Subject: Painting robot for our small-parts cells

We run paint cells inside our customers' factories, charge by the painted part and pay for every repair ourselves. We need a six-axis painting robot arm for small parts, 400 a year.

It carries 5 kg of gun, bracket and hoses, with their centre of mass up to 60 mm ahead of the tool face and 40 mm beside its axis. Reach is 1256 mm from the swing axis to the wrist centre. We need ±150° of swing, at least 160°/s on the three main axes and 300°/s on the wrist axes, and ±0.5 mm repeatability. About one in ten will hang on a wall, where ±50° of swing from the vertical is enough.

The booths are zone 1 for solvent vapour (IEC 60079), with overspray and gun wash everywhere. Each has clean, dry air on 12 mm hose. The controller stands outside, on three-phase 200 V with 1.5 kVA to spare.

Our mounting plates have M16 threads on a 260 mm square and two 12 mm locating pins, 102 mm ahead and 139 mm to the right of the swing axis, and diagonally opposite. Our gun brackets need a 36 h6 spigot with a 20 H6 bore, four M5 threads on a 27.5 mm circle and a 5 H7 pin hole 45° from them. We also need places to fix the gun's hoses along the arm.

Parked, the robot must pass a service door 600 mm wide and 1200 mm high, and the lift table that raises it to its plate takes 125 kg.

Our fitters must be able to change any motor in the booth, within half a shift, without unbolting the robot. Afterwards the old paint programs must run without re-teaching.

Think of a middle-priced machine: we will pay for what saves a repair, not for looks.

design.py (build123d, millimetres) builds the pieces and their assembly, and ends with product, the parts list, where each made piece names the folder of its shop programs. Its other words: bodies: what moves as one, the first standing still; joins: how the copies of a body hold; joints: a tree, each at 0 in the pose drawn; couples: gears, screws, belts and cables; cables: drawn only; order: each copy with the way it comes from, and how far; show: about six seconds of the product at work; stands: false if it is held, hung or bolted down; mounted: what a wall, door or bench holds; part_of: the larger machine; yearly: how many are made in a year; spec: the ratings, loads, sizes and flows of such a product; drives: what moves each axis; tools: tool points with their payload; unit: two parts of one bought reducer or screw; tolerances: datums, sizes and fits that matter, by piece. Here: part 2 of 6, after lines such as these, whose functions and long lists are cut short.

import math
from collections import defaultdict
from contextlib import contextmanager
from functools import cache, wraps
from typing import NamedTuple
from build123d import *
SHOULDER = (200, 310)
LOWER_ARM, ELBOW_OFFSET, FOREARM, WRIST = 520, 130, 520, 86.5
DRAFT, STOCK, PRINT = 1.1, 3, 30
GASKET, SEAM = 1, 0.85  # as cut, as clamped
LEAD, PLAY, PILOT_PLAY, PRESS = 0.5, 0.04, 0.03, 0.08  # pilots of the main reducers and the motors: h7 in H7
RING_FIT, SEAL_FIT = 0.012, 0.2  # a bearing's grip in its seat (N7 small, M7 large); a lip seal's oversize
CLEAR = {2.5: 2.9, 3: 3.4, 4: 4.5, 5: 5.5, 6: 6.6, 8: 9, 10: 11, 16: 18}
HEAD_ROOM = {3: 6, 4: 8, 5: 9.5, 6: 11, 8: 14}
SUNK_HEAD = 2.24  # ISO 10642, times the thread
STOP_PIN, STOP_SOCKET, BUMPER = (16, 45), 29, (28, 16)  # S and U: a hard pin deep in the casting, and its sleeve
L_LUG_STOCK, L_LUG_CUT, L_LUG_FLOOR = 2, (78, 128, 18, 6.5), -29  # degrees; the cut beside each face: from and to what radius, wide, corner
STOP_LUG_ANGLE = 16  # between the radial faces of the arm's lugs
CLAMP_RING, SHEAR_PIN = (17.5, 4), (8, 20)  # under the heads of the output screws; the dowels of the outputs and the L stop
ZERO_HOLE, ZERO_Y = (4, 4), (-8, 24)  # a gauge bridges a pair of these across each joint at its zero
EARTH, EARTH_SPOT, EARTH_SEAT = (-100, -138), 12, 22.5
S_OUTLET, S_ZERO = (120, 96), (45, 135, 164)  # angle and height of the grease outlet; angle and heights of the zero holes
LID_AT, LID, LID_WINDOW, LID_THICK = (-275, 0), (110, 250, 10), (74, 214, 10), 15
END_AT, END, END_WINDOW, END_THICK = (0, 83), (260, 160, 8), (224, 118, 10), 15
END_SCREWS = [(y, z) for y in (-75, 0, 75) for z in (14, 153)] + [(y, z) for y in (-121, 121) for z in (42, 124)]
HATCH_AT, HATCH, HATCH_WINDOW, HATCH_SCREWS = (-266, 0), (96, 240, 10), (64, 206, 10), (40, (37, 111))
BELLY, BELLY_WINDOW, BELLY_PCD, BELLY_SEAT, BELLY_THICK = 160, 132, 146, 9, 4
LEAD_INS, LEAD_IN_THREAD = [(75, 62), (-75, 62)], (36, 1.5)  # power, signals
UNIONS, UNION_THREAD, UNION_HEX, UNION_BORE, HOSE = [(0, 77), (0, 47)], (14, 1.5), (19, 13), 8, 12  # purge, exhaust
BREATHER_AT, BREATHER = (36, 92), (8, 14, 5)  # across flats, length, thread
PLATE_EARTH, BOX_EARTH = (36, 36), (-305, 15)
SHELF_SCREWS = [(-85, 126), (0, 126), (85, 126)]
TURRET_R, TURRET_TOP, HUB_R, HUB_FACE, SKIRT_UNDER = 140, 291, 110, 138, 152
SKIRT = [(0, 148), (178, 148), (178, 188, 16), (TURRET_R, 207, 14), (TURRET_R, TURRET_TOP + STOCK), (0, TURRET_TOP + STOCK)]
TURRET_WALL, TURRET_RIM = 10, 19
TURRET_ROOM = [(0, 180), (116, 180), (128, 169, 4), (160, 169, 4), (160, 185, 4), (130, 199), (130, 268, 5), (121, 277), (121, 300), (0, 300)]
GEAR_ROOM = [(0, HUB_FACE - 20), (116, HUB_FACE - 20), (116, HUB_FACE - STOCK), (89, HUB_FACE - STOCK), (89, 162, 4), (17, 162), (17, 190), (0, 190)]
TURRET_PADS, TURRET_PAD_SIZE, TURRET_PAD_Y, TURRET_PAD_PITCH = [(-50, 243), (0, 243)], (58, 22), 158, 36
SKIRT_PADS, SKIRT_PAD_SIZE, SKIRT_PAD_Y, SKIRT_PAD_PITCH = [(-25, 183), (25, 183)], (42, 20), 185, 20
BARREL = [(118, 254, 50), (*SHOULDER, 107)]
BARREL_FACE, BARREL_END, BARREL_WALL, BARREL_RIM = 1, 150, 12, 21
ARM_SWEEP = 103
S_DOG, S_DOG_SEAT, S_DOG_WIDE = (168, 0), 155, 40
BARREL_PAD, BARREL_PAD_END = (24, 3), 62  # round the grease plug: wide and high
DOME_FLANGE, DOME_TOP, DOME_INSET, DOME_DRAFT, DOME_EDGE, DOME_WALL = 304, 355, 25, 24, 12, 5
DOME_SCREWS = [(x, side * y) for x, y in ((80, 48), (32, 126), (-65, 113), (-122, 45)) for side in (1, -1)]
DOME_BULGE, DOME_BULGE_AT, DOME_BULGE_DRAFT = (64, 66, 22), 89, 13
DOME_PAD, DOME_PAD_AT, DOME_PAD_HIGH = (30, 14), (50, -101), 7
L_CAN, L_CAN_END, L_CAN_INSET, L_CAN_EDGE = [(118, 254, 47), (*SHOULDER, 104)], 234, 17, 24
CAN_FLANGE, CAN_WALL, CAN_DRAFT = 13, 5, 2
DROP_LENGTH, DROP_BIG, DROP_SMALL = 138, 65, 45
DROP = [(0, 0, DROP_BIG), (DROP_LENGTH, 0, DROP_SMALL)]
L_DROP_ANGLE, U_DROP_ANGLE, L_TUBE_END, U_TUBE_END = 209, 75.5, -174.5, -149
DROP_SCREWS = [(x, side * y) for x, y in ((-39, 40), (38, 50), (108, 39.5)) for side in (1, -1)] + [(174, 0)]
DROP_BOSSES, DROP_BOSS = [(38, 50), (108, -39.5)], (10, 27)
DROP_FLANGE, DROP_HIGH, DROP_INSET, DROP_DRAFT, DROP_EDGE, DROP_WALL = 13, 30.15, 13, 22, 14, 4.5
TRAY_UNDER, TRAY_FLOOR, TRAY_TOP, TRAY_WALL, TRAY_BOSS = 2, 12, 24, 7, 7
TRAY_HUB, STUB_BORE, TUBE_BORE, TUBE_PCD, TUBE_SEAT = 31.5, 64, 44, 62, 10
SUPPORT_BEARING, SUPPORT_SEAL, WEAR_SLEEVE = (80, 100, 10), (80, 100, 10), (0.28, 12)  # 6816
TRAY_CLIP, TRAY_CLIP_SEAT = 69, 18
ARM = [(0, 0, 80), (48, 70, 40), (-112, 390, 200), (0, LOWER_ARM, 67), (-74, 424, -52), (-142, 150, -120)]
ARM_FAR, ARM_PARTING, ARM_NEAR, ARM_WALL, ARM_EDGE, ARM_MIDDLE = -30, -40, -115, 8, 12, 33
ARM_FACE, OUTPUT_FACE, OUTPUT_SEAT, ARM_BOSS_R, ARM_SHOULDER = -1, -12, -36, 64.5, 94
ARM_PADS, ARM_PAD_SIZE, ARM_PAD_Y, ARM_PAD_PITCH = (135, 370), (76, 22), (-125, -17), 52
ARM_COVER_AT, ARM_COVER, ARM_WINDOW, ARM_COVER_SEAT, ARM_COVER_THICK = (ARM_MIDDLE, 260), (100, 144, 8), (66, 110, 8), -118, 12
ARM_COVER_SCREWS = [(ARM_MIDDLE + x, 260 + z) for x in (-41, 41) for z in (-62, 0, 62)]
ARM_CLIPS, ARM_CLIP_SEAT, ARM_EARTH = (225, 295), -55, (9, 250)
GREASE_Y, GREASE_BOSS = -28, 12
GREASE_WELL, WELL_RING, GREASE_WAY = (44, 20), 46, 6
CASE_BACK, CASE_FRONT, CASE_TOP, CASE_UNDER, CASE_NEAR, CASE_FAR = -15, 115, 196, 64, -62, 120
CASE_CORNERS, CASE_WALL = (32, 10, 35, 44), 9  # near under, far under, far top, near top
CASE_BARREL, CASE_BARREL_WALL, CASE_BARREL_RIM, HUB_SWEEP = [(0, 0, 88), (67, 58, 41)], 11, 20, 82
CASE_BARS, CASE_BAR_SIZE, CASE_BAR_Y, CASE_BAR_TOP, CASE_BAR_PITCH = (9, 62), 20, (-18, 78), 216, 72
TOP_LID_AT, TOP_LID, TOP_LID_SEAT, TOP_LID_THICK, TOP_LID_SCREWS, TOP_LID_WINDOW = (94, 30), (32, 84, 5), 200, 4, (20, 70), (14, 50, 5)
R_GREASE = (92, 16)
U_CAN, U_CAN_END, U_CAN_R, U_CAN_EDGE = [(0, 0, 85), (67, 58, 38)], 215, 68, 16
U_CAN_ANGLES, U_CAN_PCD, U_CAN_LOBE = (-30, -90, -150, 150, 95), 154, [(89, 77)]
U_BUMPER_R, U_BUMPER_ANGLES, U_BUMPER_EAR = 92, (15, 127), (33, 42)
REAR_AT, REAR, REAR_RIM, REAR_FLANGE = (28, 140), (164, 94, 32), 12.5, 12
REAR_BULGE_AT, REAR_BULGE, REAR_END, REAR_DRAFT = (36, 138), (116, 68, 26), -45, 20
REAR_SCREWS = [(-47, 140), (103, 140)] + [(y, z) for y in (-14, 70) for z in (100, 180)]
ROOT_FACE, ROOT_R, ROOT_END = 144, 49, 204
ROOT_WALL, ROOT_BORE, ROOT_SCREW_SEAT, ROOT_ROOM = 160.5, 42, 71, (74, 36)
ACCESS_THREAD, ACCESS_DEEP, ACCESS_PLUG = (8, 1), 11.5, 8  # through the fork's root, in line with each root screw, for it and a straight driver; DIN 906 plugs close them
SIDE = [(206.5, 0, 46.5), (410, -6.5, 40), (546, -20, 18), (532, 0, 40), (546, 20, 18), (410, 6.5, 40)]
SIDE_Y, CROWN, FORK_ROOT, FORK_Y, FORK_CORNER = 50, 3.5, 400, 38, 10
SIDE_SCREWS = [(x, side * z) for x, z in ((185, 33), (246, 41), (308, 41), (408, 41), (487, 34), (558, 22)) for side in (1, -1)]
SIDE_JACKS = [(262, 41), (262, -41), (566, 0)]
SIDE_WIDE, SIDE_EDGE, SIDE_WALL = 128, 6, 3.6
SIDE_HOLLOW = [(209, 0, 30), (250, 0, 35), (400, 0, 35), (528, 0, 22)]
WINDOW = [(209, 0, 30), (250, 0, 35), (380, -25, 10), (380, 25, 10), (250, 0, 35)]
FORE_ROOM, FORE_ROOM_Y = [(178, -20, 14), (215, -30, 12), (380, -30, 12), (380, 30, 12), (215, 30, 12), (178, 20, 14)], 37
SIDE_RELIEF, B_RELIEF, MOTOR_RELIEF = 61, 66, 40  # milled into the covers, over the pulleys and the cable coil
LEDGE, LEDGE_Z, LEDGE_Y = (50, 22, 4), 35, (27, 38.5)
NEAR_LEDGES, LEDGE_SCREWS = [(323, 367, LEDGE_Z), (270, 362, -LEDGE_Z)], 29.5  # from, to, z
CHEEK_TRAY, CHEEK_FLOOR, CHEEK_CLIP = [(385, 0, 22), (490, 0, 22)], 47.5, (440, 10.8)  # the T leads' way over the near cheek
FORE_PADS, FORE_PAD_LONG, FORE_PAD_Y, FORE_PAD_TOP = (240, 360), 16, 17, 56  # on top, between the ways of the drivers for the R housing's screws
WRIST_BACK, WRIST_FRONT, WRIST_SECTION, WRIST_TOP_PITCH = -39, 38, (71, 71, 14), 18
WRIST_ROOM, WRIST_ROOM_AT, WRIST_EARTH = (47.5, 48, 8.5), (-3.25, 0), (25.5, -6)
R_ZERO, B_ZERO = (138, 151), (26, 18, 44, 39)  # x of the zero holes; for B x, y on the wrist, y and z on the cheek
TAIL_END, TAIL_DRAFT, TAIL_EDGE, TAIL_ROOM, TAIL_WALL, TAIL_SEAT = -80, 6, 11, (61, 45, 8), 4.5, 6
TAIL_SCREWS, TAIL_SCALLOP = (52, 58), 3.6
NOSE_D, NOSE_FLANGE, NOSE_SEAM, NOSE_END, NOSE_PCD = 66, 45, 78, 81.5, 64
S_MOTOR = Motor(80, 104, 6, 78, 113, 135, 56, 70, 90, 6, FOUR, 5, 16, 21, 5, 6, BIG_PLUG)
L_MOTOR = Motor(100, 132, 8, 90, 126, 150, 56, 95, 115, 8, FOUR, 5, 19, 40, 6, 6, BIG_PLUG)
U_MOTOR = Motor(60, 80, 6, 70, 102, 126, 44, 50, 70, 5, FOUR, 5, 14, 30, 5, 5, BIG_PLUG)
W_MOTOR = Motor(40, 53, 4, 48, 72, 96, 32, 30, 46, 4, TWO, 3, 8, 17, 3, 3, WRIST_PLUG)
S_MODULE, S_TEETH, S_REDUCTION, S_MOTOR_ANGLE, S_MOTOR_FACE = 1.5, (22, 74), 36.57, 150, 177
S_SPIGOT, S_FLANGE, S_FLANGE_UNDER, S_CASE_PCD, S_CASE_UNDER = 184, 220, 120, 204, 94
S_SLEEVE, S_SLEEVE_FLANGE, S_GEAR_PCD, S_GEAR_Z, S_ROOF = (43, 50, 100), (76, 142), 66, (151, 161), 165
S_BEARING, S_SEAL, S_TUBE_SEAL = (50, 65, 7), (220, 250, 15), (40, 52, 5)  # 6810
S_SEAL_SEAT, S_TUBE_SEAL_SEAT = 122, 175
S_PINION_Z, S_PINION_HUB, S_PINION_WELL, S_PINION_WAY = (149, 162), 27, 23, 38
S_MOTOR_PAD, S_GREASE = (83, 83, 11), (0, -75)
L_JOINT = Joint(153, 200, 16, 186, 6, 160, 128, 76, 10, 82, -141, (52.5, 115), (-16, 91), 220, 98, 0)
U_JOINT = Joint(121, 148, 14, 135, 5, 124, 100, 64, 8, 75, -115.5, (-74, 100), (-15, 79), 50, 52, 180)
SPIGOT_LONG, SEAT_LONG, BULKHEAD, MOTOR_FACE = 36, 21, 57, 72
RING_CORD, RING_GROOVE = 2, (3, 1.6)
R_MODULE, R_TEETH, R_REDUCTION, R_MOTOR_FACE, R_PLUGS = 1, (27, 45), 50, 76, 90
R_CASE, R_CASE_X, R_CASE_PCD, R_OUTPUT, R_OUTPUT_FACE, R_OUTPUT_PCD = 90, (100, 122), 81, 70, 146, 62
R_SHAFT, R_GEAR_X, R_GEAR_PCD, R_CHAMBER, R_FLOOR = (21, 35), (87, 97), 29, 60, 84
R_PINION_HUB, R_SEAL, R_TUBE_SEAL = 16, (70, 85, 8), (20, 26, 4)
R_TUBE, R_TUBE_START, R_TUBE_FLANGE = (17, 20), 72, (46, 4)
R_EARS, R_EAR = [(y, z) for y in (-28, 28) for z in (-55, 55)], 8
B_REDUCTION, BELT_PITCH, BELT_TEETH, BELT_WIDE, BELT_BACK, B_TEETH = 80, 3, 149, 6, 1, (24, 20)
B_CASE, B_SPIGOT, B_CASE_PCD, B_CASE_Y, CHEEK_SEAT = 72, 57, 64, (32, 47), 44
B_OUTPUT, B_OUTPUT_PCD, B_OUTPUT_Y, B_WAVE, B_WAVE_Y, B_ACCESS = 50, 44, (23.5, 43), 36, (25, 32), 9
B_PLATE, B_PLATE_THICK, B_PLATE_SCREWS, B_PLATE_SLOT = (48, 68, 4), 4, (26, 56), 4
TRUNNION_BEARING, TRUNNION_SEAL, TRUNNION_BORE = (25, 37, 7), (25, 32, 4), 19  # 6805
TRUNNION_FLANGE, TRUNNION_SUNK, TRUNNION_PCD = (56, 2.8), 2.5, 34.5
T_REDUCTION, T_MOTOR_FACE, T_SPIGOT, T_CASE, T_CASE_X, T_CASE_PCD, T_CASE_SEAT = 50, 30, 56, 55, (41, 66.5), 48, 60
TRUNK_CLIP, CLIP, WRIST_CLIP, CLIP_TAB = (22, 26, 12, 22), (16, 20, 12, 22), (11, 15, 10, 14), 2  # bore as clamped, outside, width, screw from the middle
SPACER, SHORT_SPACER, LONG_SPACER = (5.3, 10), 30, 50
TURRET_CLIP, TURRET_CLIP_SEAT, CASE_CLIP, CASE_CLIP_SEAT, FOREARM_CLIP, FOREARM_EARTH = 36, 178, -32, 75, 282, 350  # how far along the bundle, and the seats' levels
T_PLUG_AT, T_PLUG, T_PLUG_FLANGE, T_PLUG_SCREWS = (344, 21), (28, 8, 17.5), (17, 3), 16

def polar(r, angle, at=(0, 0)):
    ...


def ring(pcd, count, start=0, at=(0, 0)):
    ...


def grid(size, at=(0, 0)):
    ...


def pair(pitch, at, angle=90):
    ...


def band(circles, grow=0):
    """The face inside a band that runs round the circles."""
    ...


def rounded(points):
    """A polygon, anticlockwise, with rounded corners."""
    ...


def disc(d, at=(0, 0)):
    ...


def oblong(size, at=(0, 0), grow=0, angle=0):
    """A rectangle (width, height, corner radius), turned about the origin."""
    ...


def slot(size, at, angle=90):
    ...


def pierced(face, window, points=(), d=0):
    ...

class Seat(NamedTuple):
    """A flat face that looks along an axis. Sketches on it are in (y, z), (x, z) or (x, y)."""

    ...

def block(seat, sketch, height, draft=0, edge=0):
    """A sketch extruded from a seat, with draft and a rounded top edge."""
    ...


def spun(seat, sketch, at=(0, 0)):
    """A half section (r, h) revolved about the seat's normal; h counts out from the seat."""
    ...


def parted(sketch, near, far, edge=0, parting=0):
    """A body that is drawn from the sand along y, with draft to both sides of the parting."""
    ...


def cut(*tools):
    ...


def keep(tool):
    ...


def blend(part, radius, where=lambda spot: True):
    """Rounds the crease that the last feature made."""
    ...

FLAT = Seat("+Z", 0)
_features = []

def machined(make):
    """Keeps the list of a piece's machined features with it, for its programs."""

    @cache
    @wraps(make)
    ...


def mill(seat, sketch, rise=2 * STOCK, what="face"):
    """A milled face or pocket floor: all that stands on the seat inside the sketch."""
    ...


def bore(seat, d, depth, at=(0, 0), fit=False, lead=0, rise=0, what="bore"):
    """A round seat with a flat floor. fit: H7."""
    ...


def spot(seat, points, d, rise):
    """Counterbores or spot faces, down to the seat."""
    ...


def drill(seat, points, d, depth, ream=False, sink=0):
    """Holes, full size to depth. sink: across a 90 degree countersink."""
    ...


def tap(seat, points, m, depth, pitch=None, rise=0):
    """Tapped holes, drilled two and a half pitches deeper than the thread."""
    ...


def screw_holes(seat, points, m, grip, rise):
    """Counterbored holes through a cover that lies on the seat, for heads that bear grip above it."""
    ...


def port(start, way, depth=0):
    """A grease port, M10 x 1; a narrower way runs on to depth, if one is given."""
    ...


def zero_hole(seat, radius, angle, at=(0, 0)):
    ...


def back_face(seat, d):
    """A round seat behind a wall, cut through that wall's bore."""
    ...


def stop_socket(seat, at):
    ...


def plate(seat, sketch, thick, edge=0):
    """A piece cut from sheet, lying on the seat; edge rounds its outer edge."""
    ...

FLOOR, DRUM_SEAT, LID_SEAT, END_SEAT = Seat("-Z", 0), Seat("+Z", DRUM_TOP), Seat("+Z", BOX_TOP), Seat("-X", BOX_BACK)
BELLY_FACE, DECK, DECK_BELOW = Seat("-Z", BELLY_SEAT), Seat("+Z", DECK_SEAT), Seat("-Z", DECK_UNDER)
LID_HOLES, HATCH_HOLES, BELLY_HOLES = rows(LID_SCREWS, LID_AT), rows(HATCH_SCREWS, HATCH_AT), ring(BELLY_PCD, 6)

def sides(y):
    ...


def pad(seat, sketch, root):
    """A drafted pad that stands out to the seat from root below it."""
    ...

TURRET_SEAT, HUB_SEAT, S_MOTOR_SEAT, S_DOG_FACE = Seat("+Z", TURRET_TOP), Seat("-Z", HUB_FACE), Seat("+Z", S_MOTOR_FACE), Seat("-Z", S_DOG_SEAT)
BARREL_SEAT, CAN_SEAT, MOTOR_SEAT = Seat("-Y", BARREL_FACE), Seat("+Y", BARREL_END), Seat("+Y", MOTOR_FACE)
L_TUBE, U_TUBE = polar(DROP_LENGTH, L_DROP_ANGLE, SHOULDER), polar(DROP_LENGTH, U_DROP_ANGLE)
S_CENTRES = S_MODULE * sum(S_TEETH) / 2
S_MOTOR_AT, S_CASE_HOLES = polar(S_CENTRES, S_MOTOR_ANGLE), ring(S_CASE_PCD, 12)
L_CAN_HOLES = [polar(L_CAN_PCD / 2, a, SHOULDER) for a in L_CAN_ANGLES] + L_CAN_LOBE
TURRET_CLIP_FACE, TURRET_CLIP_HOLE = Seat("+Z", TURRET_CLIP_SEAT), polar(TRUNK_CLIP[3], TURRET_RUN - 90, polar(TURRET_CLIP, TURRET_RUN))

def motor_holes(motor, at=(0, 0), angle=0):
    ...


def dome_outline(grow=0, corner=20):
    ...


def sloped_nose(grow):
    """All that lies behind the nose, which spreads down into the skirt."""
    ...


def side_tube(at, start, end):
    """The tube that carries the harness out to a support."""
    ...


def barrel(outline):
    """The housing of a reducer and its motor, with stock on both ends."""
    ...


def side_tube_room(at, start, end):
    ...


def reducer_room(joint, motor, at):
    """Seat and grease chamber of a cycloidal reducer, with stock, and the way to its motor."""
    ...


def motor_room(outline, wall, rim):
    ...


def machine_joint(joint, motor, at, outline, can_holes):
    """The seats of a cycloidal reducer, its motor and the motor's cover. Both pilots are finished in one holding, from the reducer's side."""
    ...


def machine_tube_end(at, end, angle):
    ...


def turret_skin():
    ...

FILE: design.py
@cache
def turret_room():
    with BuildPart() as room:
        add(spun(FLAT, rounded(TURRET_ROOM)))
        keep(sloped_nose(-TURRET_RIM))
        add(side_tube_room(L_TUBE, -30, L_TUBE_END))
        cut(block(Seat("-Y", MOTOR_FACE + STOCK), disc(2 * (ARM_SWEEP + TURRET_WALL) + 4, SHOULDER), 250))
        cut(block(S_DOG_FACE.behind, disc(S_DOG_WIDE, S_DOG), 60))
        add(block(TURRET_SEAT.up(-20), dome_outline(-TURRET_RIM - 0.5, 10), 20 + STOCK + 1))
        cut(*(block(TURRET_SEAT.behind, disc(16, p), 20) for p in DOME_SCREWS[:2]))
        add(block(TURRET_SEAT.up(STOCK), dome_outline(-TURRET_RIM, 10), PRINT))
        add([spun(FLAT, rounded(GEAR_ROOM)), reducer_room(L_JOINT, L_MOTOR, SHOULDER), motor_room(BARREL, BARREL_WALL, BARREL_RIM)])
        add(block(Seat("+X", 30), oblong((34, 44, 12), (MOTOR_FACE + 22, BARREL[0][1] - 4)), BARREL[0][0] - 30))
    return room.part


@machined
def make_turret():
    with BuildPart() as turret:
        add(turret_skin())
        cut(turret_room())
        mill(BARREL_SEAT, rounded([(62, 297, 32), (190, 297, 32), (190, 130, 32), (312, 130, 32), (312, 425, 32), (62, 425, 32)]), what="barrel's rim")
        machine_joint(L_JOINT, L_MOTOR, SHOULDER, BARREL, L_CAN_HOLES)
        machine_tube_end(L_TUBE, L_TUBE_END, L_DROP_ANGLE)
        mill(HUB_SEAT, disc(2 * HUB_R + 20), what="hub face")
        bore(HUB_SEAT, S_SPIGOT, S_ROOF - HUB_FACE, fit=True, lead=LEAD, what="S reducer pilot and gear chamber")
        bore(Seat("-Z", S_ROOF), S_BEARING[1] - RING_FIT, S_BEARING[2], fit=True, lead=LEAD, what="centre bearing seat")
        bore(Seat("-Z", S_ROOF + S_BEARING[2]), S_BEARING[1] - 6, 0.6, what="relief for the inner ring")
        tap(HUB_SEAT, S_CASE_HOLES, 8, 19)
        spot(S_DOG_FACE, [S_DOG], BUMPER[0] + 1, 5)
        stop_socket(S_DOG_FACE, S_DOG)
        zero_hole(Seat("+Z", S_ZERO[2]), SKIRT[1][0], S_ZERO[0])
        mill(TURRET_SEAT, dome_outline(1.5), DOME_TOP - TURRET_TOP, "dome seat")
        mill(S_MOTOR_SEAT, oblong(S_MOTOR_PAD, (S_CENTRES, 0), angle=S_MOTOR_ANGLE), what="S motor face")
        bore(S_MOTOR_SEAT, S_MOTOR.pilot, STOCK, S_MOTOR_AT, fit=True, lead=LEAD, what="S motor pilot")
        bore(S_MOTOR_SEAT.up(-STOCK), S_PINION_WAY, S_MOTOR_FACE - S_ROOF, S_MOTOR_AT, what="way for the pinion")
        bore(S_MOTOR_SEAT.up(STOCK), S_TUBE_SEAL[1], S_TUBE_SEAL[2], fit=True, lead=LEAD, what="tube seal seat")
        bore(Seat("+Z", S_TUBE_SEAL_SEAT), S_TUBE_SEAL[1] - 6, 3, what="way for the cable tube")
        spot(TURRET_CLIP_FACE, [TURRET_CLIP_HOLE], SPACER[1] + 2, STOCK)
        tap(TURRET_CLIP_FACE, [TURRET_CLIP_HOLE], 5, 9.3)
        tap(TURRET_SEAT, DOME_SCREWS, 6, 11)
        tap(S_MOTOR_SEAT, motor_holes(S_MOTOR, S_MOTOR_AT, S_MOTOR_ANGLE), 6, S_MOTOR_FACE - S_ROOF + 2.5)
        for side in sides(TURRET_PAD_Y):
            tap(side, [p for at in TURRET_PADS for p in pair(TURRET_PAD_PITCH - 4, at)], 6, 10)
        for side in sides(SKIRT_PAD_Y):
            tap(side, [p for at in SKIRT_PADS for p in pair(SKIRT_PAD_PITCH, at)], 5, 9)
        for start, way in turret_ports():
            port(start, way)
    return turret.part


def barrel_port(at, radius, angle):
    """The grease inlet of a reducer's chamber."""
    way = Vector(*polar(1, angle)).rotate(Axis.X, 90)
    return Seat("+Y", BULKHEAD - 9).point(*at) + way * (radius - 1), way


def turret_ports():
    return [(S_MOTOR_SEAT.up(STOCK).point(*S_GREASE), Vector(0, 0, 1)), barrel_port(SHOULDER, BARREL[1][2] + BARREL_PAD[1], 90)]


# ======== Covers over the S, L and U motors, and behind the elbow
def cover_flange(seat, sketch, thick, edge=3):
    """A cover's flange on its gasket, with stock on the joint face."""
    return block(seat.up(SEAM - STOCK), sketch, thick - SEAM + STOCK, DRAFT, edge)


def cover_room(seat, sketch, rim, height, draft, edge):
    """The hollow of a cover: straight through the flange, then drafted."""
    return block(seat.up(rim), sketch, height - rim, draft, edge).fuse(block(seat.up(-PRINT), sketch, PRINT + rim))


def face_cover(seat, sketch):
    mill(seat.up(SEAM).behind, sketch, what="joint face")


COVER_GRIP = 6


@cache
def dome_skin():
    flange = DOME_FLANGE - TURRET_TOP
    with BuildSketch() as crown:
        add(dome_outline(-DOME_INSET + 4, 36))
        fillet(crown.vertices().sort_by(Axis.X)[-1], 200)
    with BuildPart() as skin:
        add(cover_flange(TURRET_SEAT, dome_outline(), flange))
        add(block(TURRET_SEAT.up(flange - 1), crown.face(), DOME_TOP - DOME_FLANGE + 1, DOME_DRAFT, DOME_EDGE))
        blend(skin, 4)
        add(block(TURRET_SEAT.up(flange - 1), oblong(DOME_BULGE, (DOME_BULGE_AT, 0), angle=S_MOTOR_ANGLE), DOME_TOP - DOME_FLANGE, DOME_BULGE_DRAFT, 7))
        blend(skin, 3)
        add(block(TURRET_SEAT.up(flange - 4), slot(DOME_PAD, DOME_PAD_AT, 60), DOME_PAD_HIGH + 4, 5, 2))
    return skin.part


@cache
def dome_room():
    return cover_room(TURRET_SEAT, dome_outline(-DOME_INSET - 1, 32), DOME_FLANGE - TURRET_TOP - 3, DOME_TOP - TURRET_TOP - DOME_WALL, DOME_DRAFT - 1, 7)


@machined
def make_dome():
    with BuildPart() as dome:
        add(dome_skin())
        cut(dome_room())
        face_cover(TURRET_SEAT, dome_outline(15))
        screw_holes(TURRET_SEAT.up(SEAM), DOME_SCREWS, 6, COVER_GRIP, 14)
    return dome.part


def can_skin(outline, crown, end, edge):
    with BuildPart() as skin:
        add(cover_flange(CAN_SEAT, band(outline), CAN_FLANGE, 2))
        add(block(CAN_SEAT.up(CAN_FLANGE - 1), crown, end - BARREL_END - CAN_FLANGE + 1, CAN_DRAFT, edge))
        blend(skin, 3)
    return skin.part


def make_can(skin, room, outline, holes):
    with BuildPart() as can:
        add(skin)
        cut(room)
        face_cover(CAN_SEAT, band(outline, 15))
        screw_holes(CAN_SEAT.up(SEAM), holes, 6, COVER_GRIP, 14)
    return can.part


@cache
def l_motor_cover_skin():
    return can_skin(L_CAN, band(L_CAN, -L_CAN_INSET), L_CAN_END, L_CAN_EDGE)


@cache
def l_motor_cover_room():
    return cover_room(CAN_SEAT, band(L_CAN, -L_CAN_INSET - CAN_WALL), CAN_FLANGE, L_CAN_END - BARREL_END - CAN_WALL, CAN_DRAFT, L_CAN_EDGE - CAN_WALL)


@machined
def make_l_motor_cover():
    return make_can(l_motor_cover_skin(), l_motor_cover_room(), L_CAN, L_CAN_HOLES)


U_CAN_HOLES = [polar(U_CAN_PCD / 2, a) for a in U_CAN_ANGLES] + U_CAN_LOBE


@cache
def u_motor_cover_skin():
    return can_skin(U_CAN, disc(2 * U_CAN_R), U_CAN_END, U_CAN_EDGE)


@cache
def u_motor_cover_room():
    return cover_room(CAN_SEAT, disc(2 * (U_CAN_R - CAN_WALL)), CAN_FLANGE, U_CAN_END - BARREL_END - CAN_WALL, CAN_DRAFT, U_CAN_EDGE - CAN_WALL)


@machined
def make_u_motor_cover():
    return make_can(u_motor_cover_skin(), u_motor_cover_room(), U_CAN, U_CAN_HOLES)


REAR_SEAT = Seat("-X", CASE_BACK)


@cache
def rear_cover_skin():
    with BuildPart() as skin:
        add(cover_flange(REAR_SEAT, oblong(REAR, REAR_AT), REAR_FLANGE))
        add(block(REAR_SEAT.up(REAR_FLANGE - 1), oblong(REAR_BULGE, REAR_BULGE_AT), CASE_BACK - REAR_END - REAR_FLANGE + 1, REAR_DRAFT, 10))
        blend(skin, 3)
    return skin.part


@cache
def rear_cover_room():
    return cover_room(REAR_SEAT, oblong(REAR_BULGE, REAR_BULGE_AT, -CAN_WALL), REAR_FLANGE - 2, CASE_BACK - REAR_END - CAN_WALL, REAR_DRAFT - 2, 5)


@machined
def make_rear_cover():
    with BuildPart() as cover:
        add(rear_cover_skin())
        cut(rear_cover_room())
        face_cover(REAR_SEAT, oblong(REAR, REAR_AT, 15))
        screw_holes(REAR_SEAT.up(SEAM), REAR_SCREWS, 5, COVER_GRIP, 12)
    return cover.part


# ======== Support and teardrop cover, the same at shoulder and elbow
TRAY_SEAT, TRAY_HOLES = Seat("+Z", TRAY_TOP), ring(TUBE_PCD, 4, 45, (DROP_LENGTH, 0))
TRAY_CLIP_HOLE = (TRAY_CLIP, CLIP[3])
STUB_END = L_JOINT.near - L_TUBE_END + SUPPORT_SEAL[2] + SUPPORT_BEARING[2] + 0.5


@cache
def support_skin():
    parting, lean = Seat("+Z", TRAY_UNDER), TRAY_TOP * math.tan(math.radians(DRAFT))
    with BuildPart() as skin:
        add(block(parting, band(DROP, lean), TRAY_TOP - TRAY_UNDER + STOCK, DRAFT))
        cut(block(TRAY_SEAT.up(STOCK).behind, band(DROP, -TRAY_WALL + 0.5), TRAY_TOP + STOCK - TRAY_FLOOR, 2, edge=3))
        add([block(Seat("+Z", TRAY_FLOOR - 4), disc(2 * TRAY_BOSS + 1, p), TRAY_TOP + STOCK - TRAY_FLOOR + 4, 1.5) for p in DROP_SCREWS])
        add(block(Seat("+Z", TRAY_FLOOR - 1), disc(2 * TRAY_BOSS, TRAY_CLIP_HOLE), TRAY_CLIP_SEAT - TRAY_FLOOR + STOCK, 3))
        add(block(parting.behind, disc(2 * DROP_BIG), TRAY_UNDER + TRAY_HUB + 2, DRAFT))
        add(block(Seat("-Z", -TRAY_HUB), disc(SUPPORT_BEARING[0] + 2 * STOCK), STUB_END - TRAY_HUB + STOCK, DRAFT))
        add(block(parting.behind, disc(2 * DROP_SMALL, (DROP_LENGTH, 0)), TRAY_UNDER + STOCK, 3))
    return skin.part


@cache
def support_room():
    bore_r, wide, top = STUB_BORE / 2, DROP_BIG - 11, -STUB_END - PRINT
    profile = [(0, top), (bore_r, top), (bore_r, 8 - TRAY_HUB), (wide, 10 - TRAY_HUB, 4), (wide, -2, 4), (bore_r + 6, 1), (bore_r + 6, TRAY_FLOOR + PRINT), (0, TRAY_FLOOR + PRINT)]
    return spun(FLAT, rounded(profile))


def trim_stub(seat, d, long, clear):
    """A round spigot milled on a casting, with its shoulder and a lead-in."""
    _features.append(dict(kind="spigot", seat=seat, sketch=disc(d), d=d, depth=long, clear=clear, lead=1))
    cut(spun(seat, rounded([(d / 2, -long), (clear / 2, -long), (clear / 2, 1), (d / 2 - 2, 1), (d / 2, -1)])))


@machined
def make_support():
    """Its stub centres it in the arm's bearing before its screws are tightened, so that the reducer's bearings alone fix the axis."""
    with BuildPart() as support:
        add(support_skin())
        cut(support_room())
        mill(TRAY_SEAT, band(DROP, 15), what="cover seat")
        bore(Seat("+Z", TRAY_FLOOR), TUBE_BORE, TRAY_FLOOR + STOCK + 1, (DROP_LENGTH, 0), lead=1, what="cable way")
        spot(Seat("+Z", TUBE_SEAT), TRAY_HOLES, HEAD_ROOM[6], TRAY_TOP - TUBE_SEAT)
        drill(Seat("+Z", TUBE_SEAT), TRAY_HOLES, CLEAR[6], TUBE_SEAT + STOCK + 1)
        spot(Seat("+Z", TRAY_CLIP_SEAT), [TRAY_CLIP_HOLE], 2 * TRAY_BOSS + 2, STOCK)
        tap(Seat("+Z", TRAY_CLIP_SEAT), [TRAY_CLIP_HOLE], 5, 10)
        tap(TRAY_SEAT, DROP_SCREWS, 5, 11)
        stub = Seat("-Z", -STUB_END)
        mill(stub, disc(SUPPORT_BEARING[0] + 30), what="stub end")
        trim_stub(stub, SUPPORT_BEARING[0], STUB_END - TRAY_HUB, 2 * DROP_BIG + 4)
        mill(FLOOR, disc(2 * DROP_SMALL + 6, (DROP_LENGTH, 0)), what="mounting face")
    return support.part


@cache
def teardrop_cover_skin():
    with BuildPart() as skin:
        add(cover_flange(TRAY_SEAT, band(DROP), DROP_FLANGE, 4))
        add(block(TRAY_SEAT.up(DROP_FLANGE - 1), band(DROP, -DROP_INSET), DROP_HIGH + SEAM - DROP_FLANGE + 1, DROP_DRAFT, DROP_EDGE))
        blend(skin, 4)
        add([block(TRAY_SEAT.up(5), disc(2 * DROP_BOSS[0] - 3, p), DROP_BOSS[1] - 5, 1.5, edge=1) for p in DROP_BOSSES])
        blend(skin, 3)
    return skin.part


@cache
def teardrop_cover_room():
    return cover_room(TRAY_SEAT, band(DROP, -DROP_INSET - DROP_WALL - 0.5), DROP_FLANGE - 2, DROP_HIGH + SEAM - DROP_WALL, DROP_DRAFT - 2, DROP_EDGE - DROP_WALL)


@machined
def make_teardrop_cover():
    with BuildPart() as cover:
        add(teardrop_cover_skin())
        cut(teardrop_cover_room())
        face_cover(TRAY_SEAT, band(DROP, 15))
        screw_holes(TRAY_SEAT.up(SEAM), DROP_SCREWS, 5, COVER_GRIP, DROP_BOSS[1])
    return cover.part


# ======== Lower arm
ARM_HUBS = [(L_JOINT, (0, 0)), (U_JOINT, (0, LOWER_ARM))]
ARM_SEAT, ARM_COVER_FACE, ARM_CLIP_FACE = Seat("+Y", ARM_FACE), Seat("-Y", ARM_COVER_SEAT), Seat("-Y", ARM_CLIP_SEAT)
ARM_CLIP_HOLES = [(ARM_MIDDLE + CLIP[3], z) for z in ARM_CLIPS]
ARM_BOSSES = [*ARM_CLIP_HOLES, ARM_EARTH]
L_LUG_FACES = [(L_JOINT.lug[0] + side * STOP_LUG_ANGLE / 2, side) for side in (1, -1)]  # angle, and the way it looks: rearward, forward


def off_face(angle, side, radius, ahead):
    """A point at that radius along a radial face, and that far before it."""
    return polar(ahead, angle + 90 * side, polar(radius, angle))


def before_face(angle, side, points):
    """A polygon before a radial face, from its corners (radius, ahead, rounding)."""
    return rounded([(*off_face(angle, side, *p[:2]), *p[2:]) for p in points[::side]])


def output_holes(joint, at=(0, 0), angle=0):
    return ring(joint.output_pcd, 8, joint.port[0] + 22.5 + angle, at)


def shear_pin(joint, at=(0, 0)):
    """Between two screws, opposite the grease way."""
    return polar(joint.output_pcd / 2, joint.port[0] + 180, at)


def hub_port(joint, at):
    way = Vector(*polar(1, joint.port[0])).rotate(Axis.X, 90)
    return Seat("+Y", GREASE_Y).point(*at) + way * joint.port[1], way


@cache
def lower_arm_skin():
    far, near = Seat("+Y", ARM_PARTING), Seat("-Y", ARM_PARTING)
    with BuildPart() as skin:
        add(block(near, band(ARM, 0.8), ARM_PARTING - ARM_NEAR, DRAFT, ARM_EDGE))
        add(block(far, band(ARM, 0.8), ARM_FAR - ARM_PARTING, DRAFT, 8))
        for joint, at in ARM_HUBS:
            add(block(far, disc(2 * joint.hub + 1, at), ARM_FACE + STOCK - ARM_PARTING, DRAFT))
            add(block(Seat("-Y", ARM_NEAR + 14), disc(2 * ARM_BOSS_R + 1, at), ARM_NEAR + 14 - joint.near + STOCK, DRAFT))
            blend(skin, 5)
            angle, reach = joint.lug
            half = STOP_LUG_ANGLE / 2 + (L_LUG_STOCK if joint == L_JOINT else 0)
            before, after = angle - half, angle + half
            lug = rounded([polar(joint.hub - 20, before, at), (*polar(reach + 1, before, at), 3), (*polar(reach + 1, after, at), 3), polar(joint.hub - 20, after, at)])
            add(block(far.up(1), lug, ARM_FACE + STOCK - ARM_PARTING - 1, DRAFT))
            start, way = hub_port(joint, at)
            rise = (GREASE_Y - ARM_PARTING) / 2
            boss = block(FLAT, band([(0, -rise * 2, GREASE_BOSS), (0, 0, GREASE_BOSS - 1.5)]), 20)
            add(boss.moved(Plane(start - way * 20, x_dir=Vector(0, 1, 0).cross(way), z_dir=way).location))
        pad(ARM_COVER_FACE.up(STOCK), oblong(ARM_COVER, ARM_COVER_AT, 1.5), ARM_EDGE + 4)
        blend(skin, 3)
        for side in Seat("-Y", ARM_PAD_Y[0]), Seat("+Y", ARM_PAD_Y[1]):
            for z in ARM_PADS:
                pad(side, slot(ARM_PAD_SIZE, (ARM_MIDDLE, z), 0), 15)
                blend(skin, 3)
    return skin.part


@cache
def lower_arm_room():
    with BuildPart() as room:
        add(block(Seat("-Y", ARM_FAR - ARM_WALL), band(ARM, -ARM_WALL - 0.5), ARM_FAR - ARM_NEAR - 2 * ARM_WALL))
        fillet(room.edges().filter_by(lambda e: e.bounding_box().size.Y < 1), 5)
        cut(block(Seat("-Y", U_JOINT.near + 26), disc(2 * ARM_BOSS_R + 8, ARM_HUBS[1][1]), 30))
        cut(block(ARM_COVER_FACE.up(-17), oblong(ARM_COVER, ARM_COVER_AT, 4), 20))
        cut(*(block(Seat("-Y", ARM_FAR), disc(18, p), ARM_FAR - ARM_CLIP_SEAT + 2, 3) for p in ARM_BOSSES))
        add(block(ARM_COVER_FACE.up(-20), oblong(ARM_WINDOW, ARM_COVER_AT), 20 + PRINT))
        for joint, at in ARM_HUBS:
            add(block(Seat("-Y", ARM_PARTING - 20), disc(ARM_SHOULDER - 2 * STOCK, at), ARM_PARTING - 20 - joint.near + PRINT))
    return room.part

@machined
def make_lower_arm():
    with BuildPart() as arm:
        add(lower_arm_skin())
        cut(lower_arm_room())
        for joint, at in ARM_HUBS:
            near, output = Seat("-Y", joint.near), Seat("+Y", OUTPUT_FACE)
            angle, reach = joint.lug
            mill(ARM_SEAT, band([(*at, joint.hub + 8), (*polar(reach - 15, angle, at), 28)]), what="hub face")
            bore(ARM_SEAT, joint.output, ARM_FACE - OUTPUT_FACE, at, fit=True, lead=1, what="reducer output pilot")
            bore(output, WELL_RING + 2 * RING_CORD + 0.5, RING_GROOVE[1], at, what="O-ring recess")
            bore(output.up(-RING_GROOVE[1]), GREASE_WELL[0], GREASE_WELL[1] - RING_GROOVE[1], at, what="grease well")
            drill(output, output_holes(joint, at), CLEAR[joint.output_screw], OUTPUT_FACE - OUTPUT_SEAT + 3)
            drill(output, [shear_pin(joint, at)], SHEAR_PIN[0], SHEAR_PIN[1] / 2 + 1, ream=True)
            zero_hole(Seat("+Y", ZERO_Y[0]), joint.hub, joint.zero, at)
            mill(near, disc(2 * ARM_BOSS_R + 2, at), what="support face")
            bore(near, SUPPORT_BEARING[1] - RING_FIT, STUB_END - L_JOINT.near + L_TUBE_END, at, fit=True, lead=1, what="bearing and seal seat")
            bore(near.up(-20), ARM_SHOULDER, OUTPUT_SEAT - joint.near - 20, at, what="screw seat")
            port(*hub_port(joint, at), joint.port[1] - GREASE_WELL[0] / 2 + 2)
        root, tip, wide, corner = L_LUG_CUT
        for face in L_LUG_FACES:
            relief = before_face(*face, [(root, 0, corner), (tip, 0, corner), (tip, wide, corner), (root, wide, corner)])
            mill(Seat("+Y", L_LUG_FLOOR), relief, ARM_FACE + STOCK - L_LUG_FLOOR, "face of the L lug")
        mill(ARM_COVER_FACE, oblong(ARM_COVER, ARM_COVER_AT, 4), what="cover seat")
        tap(ARM_COVER_FACE, ARM_COVER_SCREWS, 5, 11)
        spot(ARM_CLIP_FACE, ARM_BOSSES, 18, STOCK)
        tap(ARM_CLIP_FACE, ARM_BOSSES, 5, 10)
        for side in Seat("-Y", ARM_PAD_Y[0]), Seat("+Y", ARM_PAD_Y[1]):
            tap(side, [p for z in ARM_PADS for p in pair(ARM_PAD_PITCH, (ARM_MIDDLE, z), 0)], 6, 10)
    return arm.part


# ======== Elbow casing
FRONT_SEAT, R_MOTOR_SEAT, TOP_SEAT = Seat("+X", CASE_FRONT), Seat("-X", R_MOTOR_FACE), Seat("+Z", TOP_LID_SEAT)
R_AXIS, R_CENTRES = (0, ELBOW_OFFSET), R_MODULE * sum(R_TEETH) / 2
R_MOTOR_AT, R_EAR_HOLES = (R_CENTRES, ELBOW_OFFSET), [(y, ELBOW_OFFSET + z) for y, z in R_EARS]
U_BUMPERS, TOP_LID_HOLES = [polar(U_BUMPER_R, a) for a in U_BUMPER_ANGLES], grid(TOP_LID_SCREWS, TOP_LID_AT)
CASE_CLIP_FACE, CASE_CLIP_HOLE = Seat("-X", CASE_CLIP_SEAT), (CASE_CLIP, U_TUBE[1] + CLIP[3])


def case_section(inset=0):
    """The casing's head as seen from the front, ridged at the parting for draft."""
    near, far, under, top = CASE_NEAR + inset, CASE_FAR - inset, CASE_UNDER + inset, CASE_TOP - inset
    fall, r = math.tan(math.radians(DRAFT)), [max(c - inset, 4) for c in CASE_CORNERS]
    return rounded([(near, under - near * fall, r[0]), (0, under), (far, under + far * fall, r[1]), (far, top - far * fall, r[2]), (0, top + 1), (near, top + near * fall, r[3])])


@cache
def elbow_casing_skin():
    back, front = CASE_BACK - 5, CASE_FRONT + 5
    plan = [(back, 0), (back + 1.3, CASE_NEAR - 5), (front - 1.3, CASE_NEAR - 5), (front, 0), (front - 2.5, CASE_FAR + 0.5, 26), (back + 2.5, CASE_FAR + 0.5)]
    with BuildPart() as skin:
        add(block(Seat("+X", back - 1), case_section(), front - back + 2))
        keep(block(Seat("+Z", 0), rounded(plan), 2 * CASE_TOP))
        add(side_tube(U_TUBE, -20, U_TUBE_END))
        blend(skin, 8)
        cut(block(Seat("+Y", -200), disc(2 * HUB_SWEEP + 8), 200, DRAFT))
        add(barrel(CASE_BARREL))
        blend(skin, 6, lambda p: p.Y > 5)
        add([block(BARREL_SEAT.up(STOCK).behind, disc(U_BUMPER_EAR[0], p), U_BUMPER_EAR[1], 3, edge=6) for p in U_BUMPERS])
        for x in CASE_BARS:
            add(parted(oblong((CASE_BAR_SIZE, 40, 2), (x, CASE_BAR_TOP - 19)), *CASE_BAR_Y))
        lid = oblong((TOP_LID[0] + 3, 30, 2), (TOP_LID_AT[0], TOP_LID_SEAT + STOCK - 14))
        add(parted(lid, TOP_LID_AT[1] - TOP_LID[1] / 2 - 1, TOP_LID_AT[1] + TOP_LID[1] / 2 + 1))
    return skin.part


@cache
def elbow_casing_room():
    start = Seat("+X", CASE_BACK + 15)
    with BuildPart() as room:
        add(block(start, case_section(CASE_WALL + 2), R_MOTOR_FACE - STOCK - start.level, edge=3))
        add(block(start, oblong((38, 100, 14), (CASE_FAR - 31, ELBOW_OFFSET - 4)), CASE_FRONT - 22 - start.level, edge=6))
        add(side_tube_room(U_TUBE, -30, U_TUBE_END))
        cut(block(Seat("-Y", MOTOR_FACE + STOCK), disc(2 * (HUB_SWEEP + CASE_WALL + 2)), 250))
        add([reducer_room(U_JOINT, U_MOTOR, (0, 0)), motor_room(CASE_BARREL, CASE_BARREL_WALL, CASE_BARREL_RIM)])
        add(block(Seat("+Z", 30), oblong((64, 30, 8), (38, CASE_FAR - 28)), 70))
        add(block(start.up(2).behind, oblong(REAR, REAR_AT, -REAR_RIM), 17 + PRINT))
        chamber = [(0, R_FLOOR + STOCK), (R_CHAMBER / 2 - STOCK, R_FLOOR + STOCK), (R_CHAMBER / 2 - STOCK, R_CASE_X[0] + STOCK), (R_CASE / 2 - STOCK, R_CASE_X[0] + STOCK), (R_CASE / 2 - STOCK, CASE_FRONT + PRINT), (0, CASE_FRONT + PRINT)]
        add([spun(Seat("+X", 0), rounded(chamber), R_AXIS), block(start, disc(R_TUBE[1] - 3, R_AXIS), CASE_FRONT)])
    return room.part


@machined
def make_elbow_casing():
    with BuildPart() as casing:
        add(elbow_casing_skin())
        cut(elbow_casing_room())
        mill(BARREL_SEAT, rounded([(-104, -104, 11), (116, -104, 11), (116, 45, 11), (-25, 45, 11), (-25, 104, 11), (-104, 104, 11)]), what="barrel's rim and bumper seats")
        machine_joint(U_JOINT, U_MOTOR, (0, 0), CASE_BARREL, U_CAN_HOLES)
        for at in U_BUMPERS:
            stop_socket(BARREL_SEAT, at)
        machine_tube_end(U_TUBE, U_TUBE_END, U_DROP_ANGLE)
        mill(FRONT_SEAT, oblong((260, 200, 10), (30, ELBOW_OFFSET)), what="R face")
        bore(FRONT_SEAT, R_CASE, CASE_FRONT - R_CASE_X[0] + 1, R_AXIS, fit=True, lead=LEAD, what="R reducer pilot")
        bore(Seat("+X", R_CASE_X[0]), R_CHAMBER, R_CASE_X[0] - R_FLOOR, R_AXIS, what="gear chamber")
        bore(FRONT_SEAT, W_MOTOR.pilot, CASE_FRONT - R_MOTOR_FACE + 4, R_MOTOR_AT, fit=True, what="R motor pilot")
        bore(Seat("+X", R_FLOOR), R_TUBE_SEAL[1], R_TUBE_SEAL[2], R_AXIS, fit=True, lead=LEAD, what="tube seal seat")
        bore(Seat("+X", R_FLOOR - R_TUBE_SEAL[2]), R_TUBE[1] + 2, 8, R_AXIS, what="way for the cable tube")
        tap(FRONT_SEAT, R_EAR_HOLES, 5, 11)
        mill(REAR_SEAT, oblong(REAR, REAR_AT, 1), what="rear cover seat")
        mill(R_MOTOR_SEAT, oblong((45, 45, 11), R_MOTOR_AT), what="R motor face")
        spot(CASE_CLIP_FACE, [CASE_CLIP_HOLE], SPACER[1] + 2, 2 * STOCK)
        tap(CASE_CLIP_FACE, [CASE_CLIP_HOLE], 5, 10)
        tap(REAR_SEAT, REAR_SCREWS, 5, 10.5)
        tap(R_MOTOR_SEAT, motor_holes(W_MOTOR, R_MOTOR_AT, R_PLUGS), 4, 10)
        mill(TOP_SEAT, oblong(TOP_LID, TOP_LID_AT, 6), what="lid seat")
        tap(TOP_SEAT, TOP_LID_HOLES, 4, 8.5)
        drill(TOP_SEAT, [R_GREASE], 8, TOP_LID_SEAT - ELBOW_OFFSET - 18)
        tap(Seat("+Z", CASE_BAR_TOP), [p for x in CASE_BARS for p in pair(CASE_BAR_PITCH, (x, sum(CASE_BAR_Y) / 2))], 6, 12, rise=2)
        port(*casing_port())
    return casing.part


def casing_port():
    return barrel_port((0, 0), CASE_BARREL[0][2], 180)


# ======== Forearm and its side covers
ROOT_SEAT, SIDE_SEAT, B_MOTOR_SEAT = Seat("-X", ROOT_FACE), Seat("+Y", SIDE_Y), Seat("+Y", LEDGE_Y[1])
NEAR_LEDGE, CHEEK_FACE, ROOT_INSIDE, FORK_FACE = Seat("-Y", -LEDGE_Y[1]), Seat("-Y", -CHEEK_FLOOR), Seat("+X", ROOT_WALL), Seat("+X", FORK_ROOT)
FOREARM_CLIP_HOLE, FOREARM_STUD, T_PLUG_HOLES = (FOREARM_CLIP, -LEDGE_SCREWS), (FOREARM_EARTH, -LEDGE_SCREWS), pair(T_PLUG_SCREWS, (T_PLUG_AT[0], LEDGE_SCREWS), 0)
B_AXIS, R_OUTPUT_HOLES = (FOREARM, 0), ring(R_OUTPUT_PCD, 16)
ROOT_HOLES = [p for k, p in enumerate(R_OUTPUT_HOLES) if k % 8]  # 14 of the reducer's 16: the two in line with the cheeks' roots stay empty
B_RADII = [BELT_PITCH * count / math.tau for count in B_TEETH]
B_CENTRES = round((BELT_PITCH * BELT_TEETH - math.pi * sum(B_RADII)) / 2, 1)
B_MOTOR_AT, B_CASE_HOLES = (FOREARM - B_CENTRES, 0), ring(B_CASE_PCD, 6, 0, B_AXIS)
B_PLATE_HOLES = grid(B_PLATE_SCREWS, B_MOTOR_AT)


@cache
def forearm_skin():
    wide = SIDE_Y + STOCK
    with BuildPart() as skin:
        loft([Plane.XZ.offset(y) * band(SIDE, CROWN * (1 - (y / SIDE_Y) ** 2)) for y in (-wide, 0, wide)])
        add(block(ROOT_SEAT.up(STOCK).behind, disc(2 * ROOT_R), ROOT_END - ROOT_FACE + STOCK))
        blend(skin, 5)
        for x in FORE_PADS:
            add(parted(oblong((FORE_PAD_LONG, 20, 2), (x, FORE_PAD_TOP - 10)), -FORE_PAD_Y, FORE_PAD_Y))
    return skin.part


@cache
def forearm_room():
    with BuildPart() as room:
        add(block(Seat("+Y", -FORE_ROOM_Y), band(FORE_ROOM), 2 * FORE_ROOM_Y))
        fillet(room.edges().filter_by(lambda e: e.bounding_box().size.Y < 1), 4)
        add(block(Seat("+Y", -SIDE_Y - PRINT), band(WINDOW), 2 * (SIDE_Y + PRINT)))
        cut(*(block(Seat("+Y", LEDGE_Y[0]), oblong(LEDGE, (B_MOTOR_AT[0], z)), LEDGE_Y[1] - LEDGE_Y[0] + STOCK) for z in (LEDGE_Z, -LEDGE_Z)))
        for start, end, z in NEAR_LEDGES:
            cut(block(Seat("-Y", -LEDGE_Y[0]), oblong((end - start, *LEDGE[1:]), ((start + end) / 2, z)), LEDGE_Y[1] - LEDGE_Y[0] + STOCK))
        add(block(ROOT_INSIDE.up(STOCK), disc(ROOT_ROOM[0]), ROOT_ROOM[1]))
        add(block(ROOT_SEAT.up(PRINT).behind, disc(ROOT_BORE - 2 * STOCK), ROOT_WALL - ROOT_FACE + PRINT + 9))
        add(block(Seat("+Z", -SIDE_Y - PRINT), oblong((200, 2 * FORK_Y, FORK_CORNER), (FORK_ROOT + 100, 0)), 2 * (SIDE_Y + PRINT)))
    return room.part


@machined
def make_forearm():
    with BuildPart() as forearm:
        add(forearm_skin())
        cut(forearm_room())
        for side in sides(SIDE_Y):
            mill(side, band(SIDE, 15), what="cover seat")
            bore(side, B_CASE, SIDE_Y - CHEEK_SEAT, B_AXIS, fit=True, lead=0.3, what="B flange seat")
            bore(side.up(CHEEK_SEAT - SIDE_Y), B_SPIGOT + 1, CHEEK_SEAT - FORK_Y + 1, B_AXIS, what="B way")
            tap(side.up(CHEEK_SEAT - SIDE_Y), B_CASE_HOLES, 3, CHEEK_SEAT - FORK_Y + 1.5)
            tap(side, SIDE_SCREWS, 4, 8)
        mill(CHEEK_FACE, band(CHEEK_TRAY), what="way for the T leads")
        tap(CHEEK_FACE, [CHEEK_CLIP], 3, 6)
        start, end = min(ledge[0] for ledge in NEAR_LEDGES), max(ledge[1] for ledge in NEAR_LEDGES)
        mill(NEAR_LEDGE, oblong((end - start + 14, 2 * WINDOW[1][2] - 0.4, 6), ((start + end) / 2, 0)), what="seats for the harness")
        tap(NEAR_LEDGE, [FOREARM_CLIP_HOLE, FOREARM_STUD], 5, 9.3)
        tap(NEAR_LEDGE, T_PLUG_HOLES, 3, 6)
        mill(B_MOTOR_SEAT, oblong((LEDGE[0] + 14, 2 * WINDOW[1][2] - 0.4, 6), B_MOTOR_AT), what="motor plate seat")
        tap(B_MOTOR_SEAT, B_PLATE_HOLES, 4, LEDGE_Y[1] - LEDGE_Y[0] + 1.5)
        tap(Seat("+Z", FORE_PAD_TOP), [p for x in FORE_PADS for p in pair(WRIST_TOP_PITCH, (x, 0))], 4, 8)  # for the gun's hoses, with the wrist's clip
        mill(ROOT_SEAT, disc(2 * ROOT_R + 20), what="root face")
        bore(ROOT_SEAT, R_OUTPUT, R_OUTPUT_FACE - ROOT_FACE, fit=True, lead=LEAD, what="R output pilot")
        bore(Seat("-X", R_OUTPUT_FACE), R_TUBE_FLANGE[0], R_TUBE_FLANGE[1], fit=True, lead=LEAD, what="cable tube seat")
        bore(Seat("-X", R_OUTPUT_FACE + R_TUBE_FLANGE[1]), ROOT_BORE, ROOT_WALL - R_OUTPUT_FACE, what="way through the root")
        back_face(ROOT_INSIDE, ROOT_SCREW_SEAT)
        drill(Seat("-X", R_OUTPUT_FACE), ROOT_HOLES, CLEAR[3], ROOT_WALL - R_OUTPUT_FACE + 1)
        tap(FORK_FACE.up(STOCK), ROOT_HOLES, ACCESS_THREAD[0], ACCESS_DEEP + STOCK, ACCESS_THREAD[1])
        zero_hole(Seat("+X", R_ZERO[1]), ROOT_R, 90)
        zero_hole(Seat("+Y", B_ZERO[2]), B_ZERO[3], 90, (FOREARM + B_ZERO[0], 0))
    return forearm.part


SIDE_HIGH, SIDE_GRIP = SIDE_WIDE / 2 - SIDE_Y, 5


def side_hollow():
    upper = [(x, 0, r) for x, _, r in SIDE_HOLLOW]
    return band(upper + upper[-2:0:-1])


@cache
def side_cover_skin():
    return cover_flange(SIDE_SEAT, band(SIDE), SIDE_HIGH, SIDE_EDGE)


@cache
def side_cover_room():
    return cover_room(SIDE_SEAT, side_hollow(), 2, SIDE_HIGH - SIDE_WALL, 3, 3)


@machined
def make_side_cover():
    with BuildPart() as cover:
        add(side_cover_skin())
        cut(side_cover_room())
        face_cover(SIDE_SEAT, band(SIDE, 15))
        for d, at in (B_RELIEF, B_AXIS), (MOTOR_RELIEF, B_MOTOR_AT):
            bore(SIDE_SEAT.up(SEAM).behind, d, SIDE_RELIEF - SIDE_Y - SEAM, at, what="relief")
        screw_holes(SIDE_SEAT.up(SEAM), SIDE_SCREWS, 4, SIDE_GRIP, 9)
        tap(SIDE_SEAT.up(SIDE_HIGH), SIDE_JACKS, 4, SIDE_HIGH + 1)
    return cover.part


# ======== Wrist
TAIL_FACE, WRIST_FACE, T_MOTOR_SEAT = Seat("-X", WRIST_BACK), Seat("+X", WRIST_FRONT), Seat("-X", T_MOTOR_FACE)
WRIST_NEAR, WRIST_FAR = sides(WRIST_SECTION[0] / 2)
TAIL_HOLES, NOSE_HOLES, T_CASE_HOLES = grid(TAIL_SCREWS), ring(NOSE_PCD, 4), ring(T_CASE_PCD, 6)
B_OUTPUT_HOLES, TRUNNION_HOLES = ring(B_OUTPUT_PCD, 8, 22.5), ring(TRUNNION_PCD, 4, 45)
WRIST_WALL, TRUNNION_FACE = Seat("-Y", WRIST_ROOM_AT[0] + WRIST_ROOM[0] / 2), WRIST_NEAR.up(-TRUNNION_SUNK)
SUNK_M3 = round(3 * SUNK_HEAD, 2)


@machined
def make_wrist_housing():
    """Screwed to the B reducer from inside, through holes that the trunnion then covers. The T drive goes in from the front."""
    with BuildPart() as wrist:
        add(block(TAIL_FACE.behind, oblong(WRIST_SECTION), WRIST_FRONT - WRIST_BACK))
        mill(T_MOTOR_SEAT, oblong(WRIST_ROOM, WRIST_ROOM_AT), T_MOTOR_FACE - WRIST_BACK, "motor room")
        tap(TAIL_FACE, TAIL_HOLES, 3, 7)
        tap(TAIL_FACE, [WRIST_EARTH], 3, 6)
        bore(WRIST_FACE, T_SPIGOT, WRIST_FRONT - T_MOTOR_FACE + 0.5, fit=True, lead=0.3, what="T housing pilot")
        tap(WRIST_FACE, NOSE_HOLES, 3, 5.8)
        bore(WRIST_FAR, B_SPIGOT + 1, WRIST_FAR.level - B_CASE_Y[0] + 1, what="room for the B reducer")
        bore(Seat("+Y", B_CASE_Y[0] - 1), B_OUTPUT, B_CASE_Y[0] - 1 - B_OUTPUT_Y[0], fit=True, lead=LEAD, what="B output pilot")
        bore(WRIST_NEAR, TRUNNION_FLANGE[0], TRUNNION_SUNK, fit=True, lead=0.3, what="trunnion pilot")
        bore(TRUNNION_FACE, TRUNNION_BORE, 7, what="way for the leads")
        spot(WRIST_WALL, B_OUTPUT_HOLES, B_ACCESS, WRIST_WALL.level - TRUNNION_FACE.level)
        drill(WRIST_WALL, B_OUTPUT_HOLES, CLEAR[3], B_OUTPUT_Y[0] - WRIST_WALL.level + 0.5, sink=SUNK_M3)
        tap(TRUNNION_FACE, TRUNNION_HOLES, 3, 7.5)
        tap(Seat("+Z", WRIST_SECTION[1] / 2), pair(WRIST_TOP_PITCH, (0, 0)), 4, 6)  # for a clip that holds the gun's hoses
        zero_hole(Seat("+Y", B_ZERO[1]), WRIST_SECTION[1] / 2, 90, (B_ZERO[0], 0))
    return wrist.part


@cache
def tail_cap_skin():
    with BuildPart() as skin:
        add(block(TAIL_FACE.up(SEAM - STOCK), oblong(WRIST_SECTION, grow=0.3), WRIST_BACK - TAIL_END - SEAM + STOCK, TAIL_DRAFT, TAIL_EDGE - 2))
        for y, z in TAIL_HOLES:
            cut(block(TAIL_FACE.up(SEAM + TAIL_SEAT + 1), band([(y, z, TAIL_SCALLOP), (2 * y, 2 * z, 5 * TAIL_SCALLOP)]), WRIST_BACK - TAIL_END, -DRAFT))
    return skin.part


@cache
def tail_cap_room():
    return cover_room(TAIL_FACE, oblong(TAIL_ROOM), 2, WRIST_BACK - TAIL_END - TAIL_WALL, TAIL_DRAFT - 2, 5)


@machined
def make_tail_cap():
    with BuildPart() as cap:
        add(tail_cap_skin())
        cut(tail_cap_room())
        face_cover(TAIL_FACE, oblong(WRIST_SECTION, grow=15))
        screw_holes(TAIL_FACE.up(SEAM), TAIL_HOLES, 3, TAIL_SEAT, 2)
    return cap.part


# ======== Plates and gaskets
def lid(seat, sketch, thick, holes, m, edge):
    with BuildPart() as cover:
        plate(seat.up(SEAM), sketch, thick, edge)
        screw_holes(seat.up(SEAM), holes, m, COVER_GRIP, thick - COVER_GRIP)
    return cover.part


@machined
def make_box_lid():
    return lid(LID_SEAT, oblong(LID, LID_AT), LID_THICK, LID_HOLES, 6, 2)


@machined
def make_arm_cover():
    return lid(ARM_COVER_FACE, oblong(ARM_COVER, ARM_COVER_AT), ARM_COVER_THICK, ARM_COVER_SCREWS, 5, 3)


END_OUTSIDE, END_INSIDE = END_SEAT.up(SEAM + END_THICK), END_SEAT.up(SEAM).behind
PLATE_EARTH_FACE = END_INSIDE.up(-1)


@machined
def make_end_plate():
    with BuildPart() as cover:
        add(lid(END_SEAT, oblong(END, END_AT), END_THICK, END_SCREWS, 6, 0))
        tap(END_OUTSIDE, LEAD_INS, LEAD_IN_THREAD[0], END_THICK + 3, LEAD_IN_THREAD[1])
        tap(END_OUTSIDE, UNIONS, UNION_THREAD[0], END_THICK + 3, UNION_THREAD[1])
        tap(END_INSIDE, SHELF_SCREWS, 5, 10.7)
        spot(PLATE_EARTH_FACE, [PLATE_EARTH], EARTH_SPOT, 1)  # left bare of the anodic film
        tap(PLATE_EARTH_FACE, [PLATE_EARTH], 5, 8.5)
        tap(END_INSIDE, [BREATHER_AT], 5, END_THICK + 2)
    return cover.part


def bottom_plate(sketch, holes):
    with BuildPart() as cover:
        plate(BELLY_FACE.up(SEAM), sketch, BELLY_THICK)
        drill(BELLY_FACE.up(SEAM + BELLY_THICK), holes, CLEAR[4], BELLY_THICK + 1, sink=round(4 * SUNK_HEAD, 2))
    return cover.part


@machined
def make_bottom_cover():
    return bottom_plate(disc(BELLY), BELLY_HOLES)


@machined
def make_blanking_plate():
    return bottom_plate(oblong(HATCH, HATCH_AT), HATCH_HOLES)


@machined
def make_top_lid():
    with BuildPart() as cover:
        plate(TOP_SEAT.up(SEAM), pierced(oblong(TOP_LID, TOP_LID_AT), None, TOP_LID_HOLES, CLEAR[4]), TOP_LID_THICK)
    return cover.part
